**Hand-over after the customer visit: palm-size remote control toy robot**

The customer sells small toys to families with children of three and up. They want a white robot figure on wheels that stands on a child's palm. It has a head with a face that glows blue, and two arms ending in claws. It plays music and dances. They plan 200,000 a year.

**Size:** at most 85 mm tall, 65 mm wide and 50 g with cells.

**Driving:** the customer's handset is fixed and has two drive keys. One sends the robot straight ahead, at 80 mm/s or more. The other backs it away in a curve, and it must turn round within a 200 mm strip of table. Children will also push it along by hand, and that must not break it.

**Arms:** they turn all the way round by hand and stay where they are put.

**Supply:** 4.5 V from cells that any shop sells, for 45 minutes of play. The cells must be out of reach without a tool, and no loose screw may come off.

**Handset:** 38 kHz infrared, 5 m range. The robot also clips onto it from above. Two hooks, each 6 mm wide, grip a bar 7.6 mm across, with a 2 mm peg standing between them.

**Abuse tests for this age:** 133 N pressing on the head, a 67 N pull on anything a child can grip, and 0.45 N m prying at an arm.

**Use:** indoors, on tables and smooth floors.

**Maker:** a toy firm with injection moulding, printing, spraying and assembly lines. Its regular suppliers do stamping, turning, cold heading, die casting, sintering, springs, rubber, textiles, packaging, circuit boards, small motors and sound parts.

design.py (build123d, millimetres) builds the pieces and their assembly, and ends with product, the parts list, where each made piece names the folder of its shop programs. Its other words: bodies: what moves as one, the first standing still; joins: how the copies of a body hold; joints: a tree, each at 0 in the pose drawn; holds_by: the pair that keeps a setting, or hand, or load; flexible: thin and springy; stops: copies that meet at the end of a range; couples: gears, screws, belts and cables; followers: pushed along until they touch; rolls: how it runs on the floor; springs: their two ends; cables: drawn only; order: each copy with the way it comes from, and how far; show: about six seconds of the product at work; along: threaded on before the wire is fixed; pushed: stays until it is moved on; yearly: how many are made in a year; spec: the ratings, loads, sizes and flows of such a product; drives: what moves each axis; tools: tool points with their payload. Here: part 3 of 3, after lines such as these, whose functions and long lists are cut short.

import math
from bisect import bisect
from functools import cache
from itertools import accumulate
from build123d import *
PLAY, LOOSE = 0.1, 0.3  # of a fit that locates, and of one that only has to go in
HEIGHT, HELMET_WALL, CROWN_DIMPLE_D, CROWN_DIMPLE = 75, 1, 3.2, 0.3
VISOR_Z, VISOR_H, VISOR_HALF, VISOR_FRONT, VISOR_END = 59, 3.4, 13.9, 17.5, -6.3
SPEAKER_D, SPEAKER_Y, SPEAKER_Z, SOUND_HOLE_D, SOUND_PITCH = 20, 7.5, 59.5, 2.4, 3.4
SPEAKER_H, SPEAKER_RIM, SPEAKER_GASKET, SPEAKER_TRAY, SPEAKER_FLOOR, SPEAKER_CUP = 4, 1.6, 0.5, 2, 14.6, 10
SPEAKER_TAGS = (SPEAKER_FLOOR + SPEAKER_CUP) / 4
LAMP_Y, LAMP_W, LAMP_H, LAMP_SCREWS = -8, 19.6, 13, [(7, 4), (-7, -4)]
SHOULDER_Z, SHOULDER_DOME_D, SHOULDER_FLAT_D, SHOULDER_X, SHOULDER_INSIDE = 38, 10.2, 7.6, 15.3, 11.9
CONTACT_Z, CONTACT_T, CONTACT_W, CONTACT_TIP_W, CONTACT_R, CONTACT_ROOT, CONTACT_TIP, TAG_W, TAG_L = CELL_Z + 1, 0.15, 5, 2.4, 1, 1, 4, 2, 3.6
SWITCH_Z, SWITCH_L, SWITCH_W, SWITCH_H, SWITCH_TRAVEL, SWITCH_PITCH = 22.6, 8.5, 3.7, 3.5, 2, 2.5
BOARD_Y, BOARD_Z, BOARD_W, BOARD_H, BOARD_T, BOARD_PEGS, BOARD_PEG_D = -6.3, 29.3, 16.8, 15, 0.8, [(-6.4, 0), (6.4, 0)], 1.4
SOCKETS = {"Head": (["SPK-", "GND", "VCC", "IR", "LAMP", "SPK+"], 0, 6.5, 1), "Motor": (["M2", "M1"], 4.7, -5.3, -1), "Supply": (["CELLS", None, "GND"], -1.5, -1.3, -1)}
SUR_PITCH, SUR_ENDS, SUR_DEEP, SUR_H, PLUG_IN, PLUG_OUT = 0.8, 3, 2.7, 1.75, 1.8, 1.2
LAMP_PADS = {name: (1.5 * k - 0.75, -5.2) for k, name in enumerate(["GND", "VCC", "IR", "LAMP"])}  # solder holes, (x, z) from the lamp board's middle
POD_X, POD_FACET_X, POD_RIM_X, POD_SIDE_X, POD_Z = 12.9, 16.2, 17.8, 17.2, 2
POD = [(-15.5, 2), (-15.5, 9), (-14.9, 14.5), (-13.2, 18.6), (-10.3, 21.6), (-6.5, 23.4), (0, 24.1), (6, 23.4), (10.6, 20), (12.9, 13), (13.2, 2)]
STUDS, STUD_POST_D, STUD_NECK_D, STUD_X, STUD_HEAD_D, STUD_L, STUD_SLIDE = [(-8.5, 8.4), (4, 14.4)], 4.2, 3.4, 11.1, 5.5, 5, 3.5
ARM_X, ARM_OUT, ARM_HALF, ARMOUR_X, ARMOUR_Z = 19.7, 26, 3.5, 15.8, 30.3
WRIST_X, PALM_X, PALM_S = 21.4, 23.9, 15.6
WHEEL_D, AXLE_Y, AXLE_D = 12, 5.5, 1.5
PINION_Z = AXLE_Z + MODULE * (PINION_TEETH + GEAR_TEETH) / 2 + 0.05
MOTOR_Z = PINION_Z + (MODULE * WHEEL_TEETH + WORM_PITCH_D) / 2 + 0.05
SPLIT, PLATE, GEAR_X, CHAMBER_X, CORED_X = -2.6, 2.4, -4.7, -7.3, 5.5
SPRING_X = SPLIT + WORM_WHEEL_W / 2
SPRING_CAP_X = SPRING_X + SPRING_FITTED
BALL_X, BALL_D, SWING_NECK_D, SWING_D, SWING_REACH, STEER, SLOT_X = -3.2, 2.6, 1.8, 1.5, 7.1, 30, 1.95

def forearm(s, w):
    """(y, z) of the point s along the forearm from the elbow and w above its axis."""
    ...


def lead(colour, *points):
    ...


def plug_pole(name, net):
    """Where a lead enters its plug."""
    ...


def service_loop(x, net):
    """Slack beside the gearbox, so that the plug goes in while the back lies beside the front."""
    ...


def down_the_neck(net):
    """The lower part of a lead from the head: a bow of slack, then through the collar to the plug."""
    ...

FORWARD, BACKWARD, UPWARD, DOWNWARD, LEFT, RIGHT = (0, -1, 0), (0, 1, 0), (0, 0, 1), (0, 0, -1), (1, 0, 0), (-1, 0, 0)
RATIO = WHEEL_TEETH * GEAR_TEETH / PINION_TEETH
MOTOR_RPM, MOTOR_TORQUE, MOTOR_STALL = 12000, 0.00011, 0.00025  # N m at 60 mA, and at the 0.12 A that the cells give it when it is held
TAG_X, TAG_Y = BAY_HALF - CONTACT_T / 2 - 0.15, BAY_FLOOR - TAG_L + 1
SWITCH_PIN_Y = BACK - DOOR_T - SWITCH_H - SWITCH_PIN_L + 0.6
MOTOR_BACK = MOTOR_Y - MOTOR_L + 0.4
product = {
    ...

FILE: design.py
    "springs": [{"copy": "Clutch spring-1", "from": ["worm wheel", [SPRING_X, AXLE_Y, PINION_Z]], "to": ["pinion", [SPRING_CAP_X, AXLE_Y, PINION_Z]]}],
    # Through 72 to 1 at 35 % the axle gives 2.8 mN m at 167 rpm, which is 105 mm/s; the tyres slip at 1.3 mN m, long before the motor stalls.
    # The controller ramps each start and stop over 0.25 s: 0.4 m/s2, where the front wheel would lift at 1.7
    "drives": [{"joint": "rotor", "by": ["Motor-1", "Motor shaft-1"], "rated": MOTOR_TORQUE, "peak": MOTOR_STALL, "speed": 6 * MOTOR_RPM}],
    "tools": [{"on": claw, "at": [way * PALM_X, *forearm(PALM_S + 4, 0)], "payload_kg": 0} for claw, way in (("Left claw-1", 1), ("Right claw-1", -1))],  # the claws are ornaments
    "rolls": {"along": [0, -1, 0], "wheels": [["drive", "Tyre-1"], ["free wheel", "Tyre-2"], ["steering.turn", "Front wheel-1"]], "driven_by": "drive"},
    # One rail: three LR44 (4.5 V behind about 12 ohm, which also limits a short) through the slide switch and the supply plug; Q2 on the main board blocks reversed cells.
    # It stands at 3.9 V and 45 mA running, and at 3.7 V and 65 mA with sound. The ramp keeps a start under that; only a held motor pulls it to 3 V.
    # Motor, 35 mA running and 0.12 A held: H-bridge U2 (1 A) on the main board, by the motor plug. The switch cuts it with everything else.
    # Speaker: transistor Q1 and 68 ohm on the main board. Lamp board: supply, ground, lamp drive and the infrared receiver's output; the receiver has 47 uF of its own behind a diode. All six by the head plug.
    "cables": [
        lead("red", ((TAG_X, TAG_Y, CONTACT_Z), DOWNWARD), ((TAG_X + 0.1, TAG_Y, 26.5), DOWNWARD), ((7.4, -0.8, 23.6), (-0.4, 1, -0.1)), ((4.6, 2.6, 23.4), (-1, 1, -0.3)), ((SWITCH_PITCH, SWITCH_PIN_Y, SWITCH_Z), (-1, 0.7, -0.2))),
        lead("red", ((0, SWITCH_PIN_Y, SWITCH_Z), FORWARD), ((3.4, 1.6, 20.5), (0.3, -0.1, -1)), *service_loop(3.8, "CELLS")),
        lead("black", ((-TAG_X, TAG_Y, CONTACT_Z), DOWNWARD), ((-0.1 - TAG_X, TAG_Y, 26.5), DOWNWARD), ((-7, -0.6, 23.8), (0.7, 1, 0)), ((-2, 2.6, 24), LEFT), ((2.6, 1.2, 23.8), (1, -0.2, -0.3)), ((4.6, 1, 20.5), DOWNWARD),
             *service_loop(4.6, "GND")),
        *[lead(colour, ((SPLIT - way * 0.8, MOTOR_BACK, MOTOR_Z), FORWARD), ((SPLIT - way * 0.8, -11, MOTOR_Z), FORWARD), ((0.4, -13.3 - way * 0.4, MOTOR_Z), LEFT), ((4.4 + way * 0.4, -9, MOTOR_Z - 0.6), BACKWARD),
               ((4.7 + way * 0.4, -4.6, 20), UPWARD), plug_pole("Motor", net)) for colour, net, way in (("blue", "M2", -1), ("red", "M1", 1))],
        *[lead(colour, ((x, LAMP_Y + BOARD_T, VISOR_Z + z), BACKWARD), *down_the_neck(net)) for colour, (net, (x, z)) in zip(("black", "red", "yellow", "blue"), LAMP_PADS.items())],
        *[lead("white", ((x, SPEAKER_Y - SPEAKER_TRAY - 1.1, SPEAKER_Z - SPEAKER_TAGS), FORWARD), *down_the_neck(net)) for net, x in (("SPK-", -1), ("SPK+", 1))],
    ],
    "order": [
        {"group": "motor", "steps": [{"put": ["Motor-1", "Motor shaft-1"]}, {"put": ["Worm-1"], "from": BACKWARD, "travel": 8}]},
        {"group": "steering", "steps": [{"put": ["Swing axle-1"]}, {"put": ["Front wheel-1"], "from": LEFT, "travel": 8}]},
        {"group": "clutch", "steps": [{"put": ["Pinion-1"]}, *[{"put": [copy], "from": LEFT, "travel": 12} for copy in ("Worm wheel-1", "Clutch spring-1", "Spring cap-1")]]},
        {"group": "free wheel", "steps": [{"put": ["Free wheel-1"]}, {"put": ["Tyre-2"], "from": RIGHT, "travel": 5}]},
        {"group": "drive wheel", "steps": [{"put": ["Drive wheel-1"]}, {"put": ["Tyre-1"], "from": LEFT, "travel": 5}]},
        {"group": "axle", "steps": [{"put": ["Axle-1"]}, {"put": ["Axle gear-1"], "from": RIGHT, "travel": 14}]},
        {"group": "gearbox", "steps": [
            {"put": ["Chassis-1"]}, {"put": ["Motor pad-1"], "from": RIGHT, "travel": 8}, {"put": ["@clutch"], "from": RIGHT, "travel": 12}, {"put": ["@axle"], "from": RIGHT, "travel": 24},
            {"put": ["@motor"], "from": RIGHT, "travel": 18}, {"put": ["@steering"], "from": RIGHT, "travel": 10}, {"put": ["Gearbox cover-1"], "from": RIGHT, "travel": 18},
            {"put": ["Screw-5", "Screw-6"], "from": RIGHT, "travel": 20}, {"put": ["@drive wheel"], "from": LEFT, "travel": 10},
            *[{"put": [copy], "from": RIGHT, "travel": 10} for copy in ("@free wheel", "Pawl-1", "Pawl carrier-1")]]},
        {"group": "helmet rear", "steps": [{"put": ["Helmet rear-1"]}, {"put": ["Speaker-1"], "from": FORWARD, "travel": 15}]},
        {"group": "head", "steps": [
            {"put": ["Helmet front-1"]}, {"put": ["Visor-1"], "from": FORWARD, "travel": 18}, {"put": ["Diffuser-1"], "from": BACKWARD, "travel": 20}, {"put": ["Lamp board-1"], "from": BACKWARD, "travel": 12},
            {"put": ["Short screw-1", "Short screw-2"], "from": BACKWARD, "travel": 15}, {"put": ["@helmet rear"], "from": BACKWARD, "travel": 10},
            {"put": ["Ear-1"], "from": LEFT, "travel": 6}, {"put": ["Ear-2"], "from": RIGHT, "travel": 6}]},
        {"group": "left stub", "steps": [{"put": ["Shoulder pin-1"]}, {"put": ["Friction ring-1"], "from": LEFT, "travel": 9}]},
        {"group": "right stub", "steps": [{"put": ["Shoulder pin-2"]}, {"put": ["Friction ring-2"], "from": RIGHT, "travel": 9}]},
        {"group": "left arm", "steps": [{"put": ["Left arm-1"]}, {"put": ["Left claw-1"], "from": RIGHT, "travel": 14}, {"put": ["@left stub"], "from": RIGHT, "travel": 8}]},
        {"group": "right arm", "steps": [{"put": ["Right arm-1"]}, {"put": ["Right claw-1"], "from": LEFT, "travel": 14}, {"put": ["@right stub"], "from": LEFT, "travel": 8}]},
        {"group": "back", "steps": [
            {"put": ["Torso rear-1"]}, {"put": ["Contact-1", "Contact-2", "Insert-1", "Ribbon-1"], "from": BACKWARD, "travel": 20}, {"put": ["Switch-1", "Switch lever-1"], "from": FORWARD, "travel": 20}]},
        {"group": "board", "steps": [{"put": ["Main board-1"]}, {"put": [f"{name} socket-1" for name in SOCKETS], "from": BACKWARD, "travel": 5}]},
        {"group": "left pod", "steps": [{"put": ["Left pod-1"]}, {"put": ["Pod screw-1", "Pod screw-2"], "from": RIGHT, "travel": 8}]},
        {"group": "right pod", "steps": [{"put": ["Right pod-1"]}, {"put": ["Pod screw-3", "Pod screw-4"], "from": LEFT, "travel": 8}]},
        {"put": ["Torso front-1"]},
        {"put": ["@board"], "from": BACKWARD, "travel": 10},
        {"put": ["@gearbox"], "from": BACKWARD, "travel": 20},
        {"put": ["@left pod"], "path": [[0, STUD_SLIDE, 0], [12, 0, 0]]},
        {"put": ["@right pod"], "path": [[0, STUD_SLIDE, 0], [-12, 0, 0]]},
        {"put": ["@head"], "from": BACKWARD, "travel": 22},
        *[{"put": [f"{name} plug-1"], "path": [[0, 0, way * (PLUG_IN + PLAY)], [0, 20, 0]]} for name, (*_, way) in SOCKETS.items()],
        {"put": ["@left arm"], "from": BACKWARD, "travel": 25},
        {"put": ["@right arm"], "from": BACKWARD, "travel": 25},
        {"put": ["@back"], "from": BACKWARD, "travel": 25},
        {"put": [f"Screw-{k}" for k in (1, 2, 3, 4)], "from": BACKWARD, "travel": 20},
        *[{"put": [f"Cell-{k}"], "from": BACKWARD, "travel": 16} for k in (1, 3, 2)],
        {"put": ["Retainer-1"], "from": BACKWARD, "travel": 5},
        {"put": ["Cell door-1"], "path": [[0, 0, 1.2], [0, 10, 0]]},
        {"put": ["Door screw-1"], "from": BACKWARD, "travel": 12},
    ],
    "show": [
        {"move": {"power": SWITCH_TRAVEL}, "seconds": 0.3},
        {"light": True, "seconds": 0.3},
        {"move": {"rotor": -RATIO * 420}, "seconds": 1.1},
        {"move": {"left shoulder": 180, "right shoulder": 90}, "seconds": 0.8},
        {"move": {"steering.tilt": -STEER, "rotor": -RATIO * 380}, "seconds": 0.3},
        {"move": {"rotor": 0}, "seconds": 1},
        {"move": {"steering.tilt": 0, "rotor": -RATIO * 110}, "seconds": 0.4},
        {"move": {"steering.tilt": -STEER, "rotor": 0}, "seconds": 0.4},
        {"move": {"steering.tilt": 0, "rotor": -RATIO * 110}, "seconds": 0.4},
        {"move": {"left shoulder": 0, "right shoulder": 0}, "seconds": 0.8},
    ],
    "spec": {"grams": 38, "size": [56, None, HEIGHT], "volts": 4.5, "watts": 0.4, "run_hours": 0.75, "loads": [
        {"on": "Helmet front-1", "newtons": 133, "way": DOWNWARD, "at": [0, -1, HEIGHT]},
        {"on": "Left arm-1", "newtons": 67, "way": LEFT, "at": [ARM_OUT, 0, SHOULDER_Z]},
        {"on": "Left pod-1", "newtons": 67, "way": LEFT, "at": [POD_FACET_X, POD[1][0] + 1, POD[1][1]]},
        {"on": "Right claw-1", "newtons": 18, "way": RIGHT, "at": [-PALM_X, *forearm(PALM_S, 0)]}]},
}
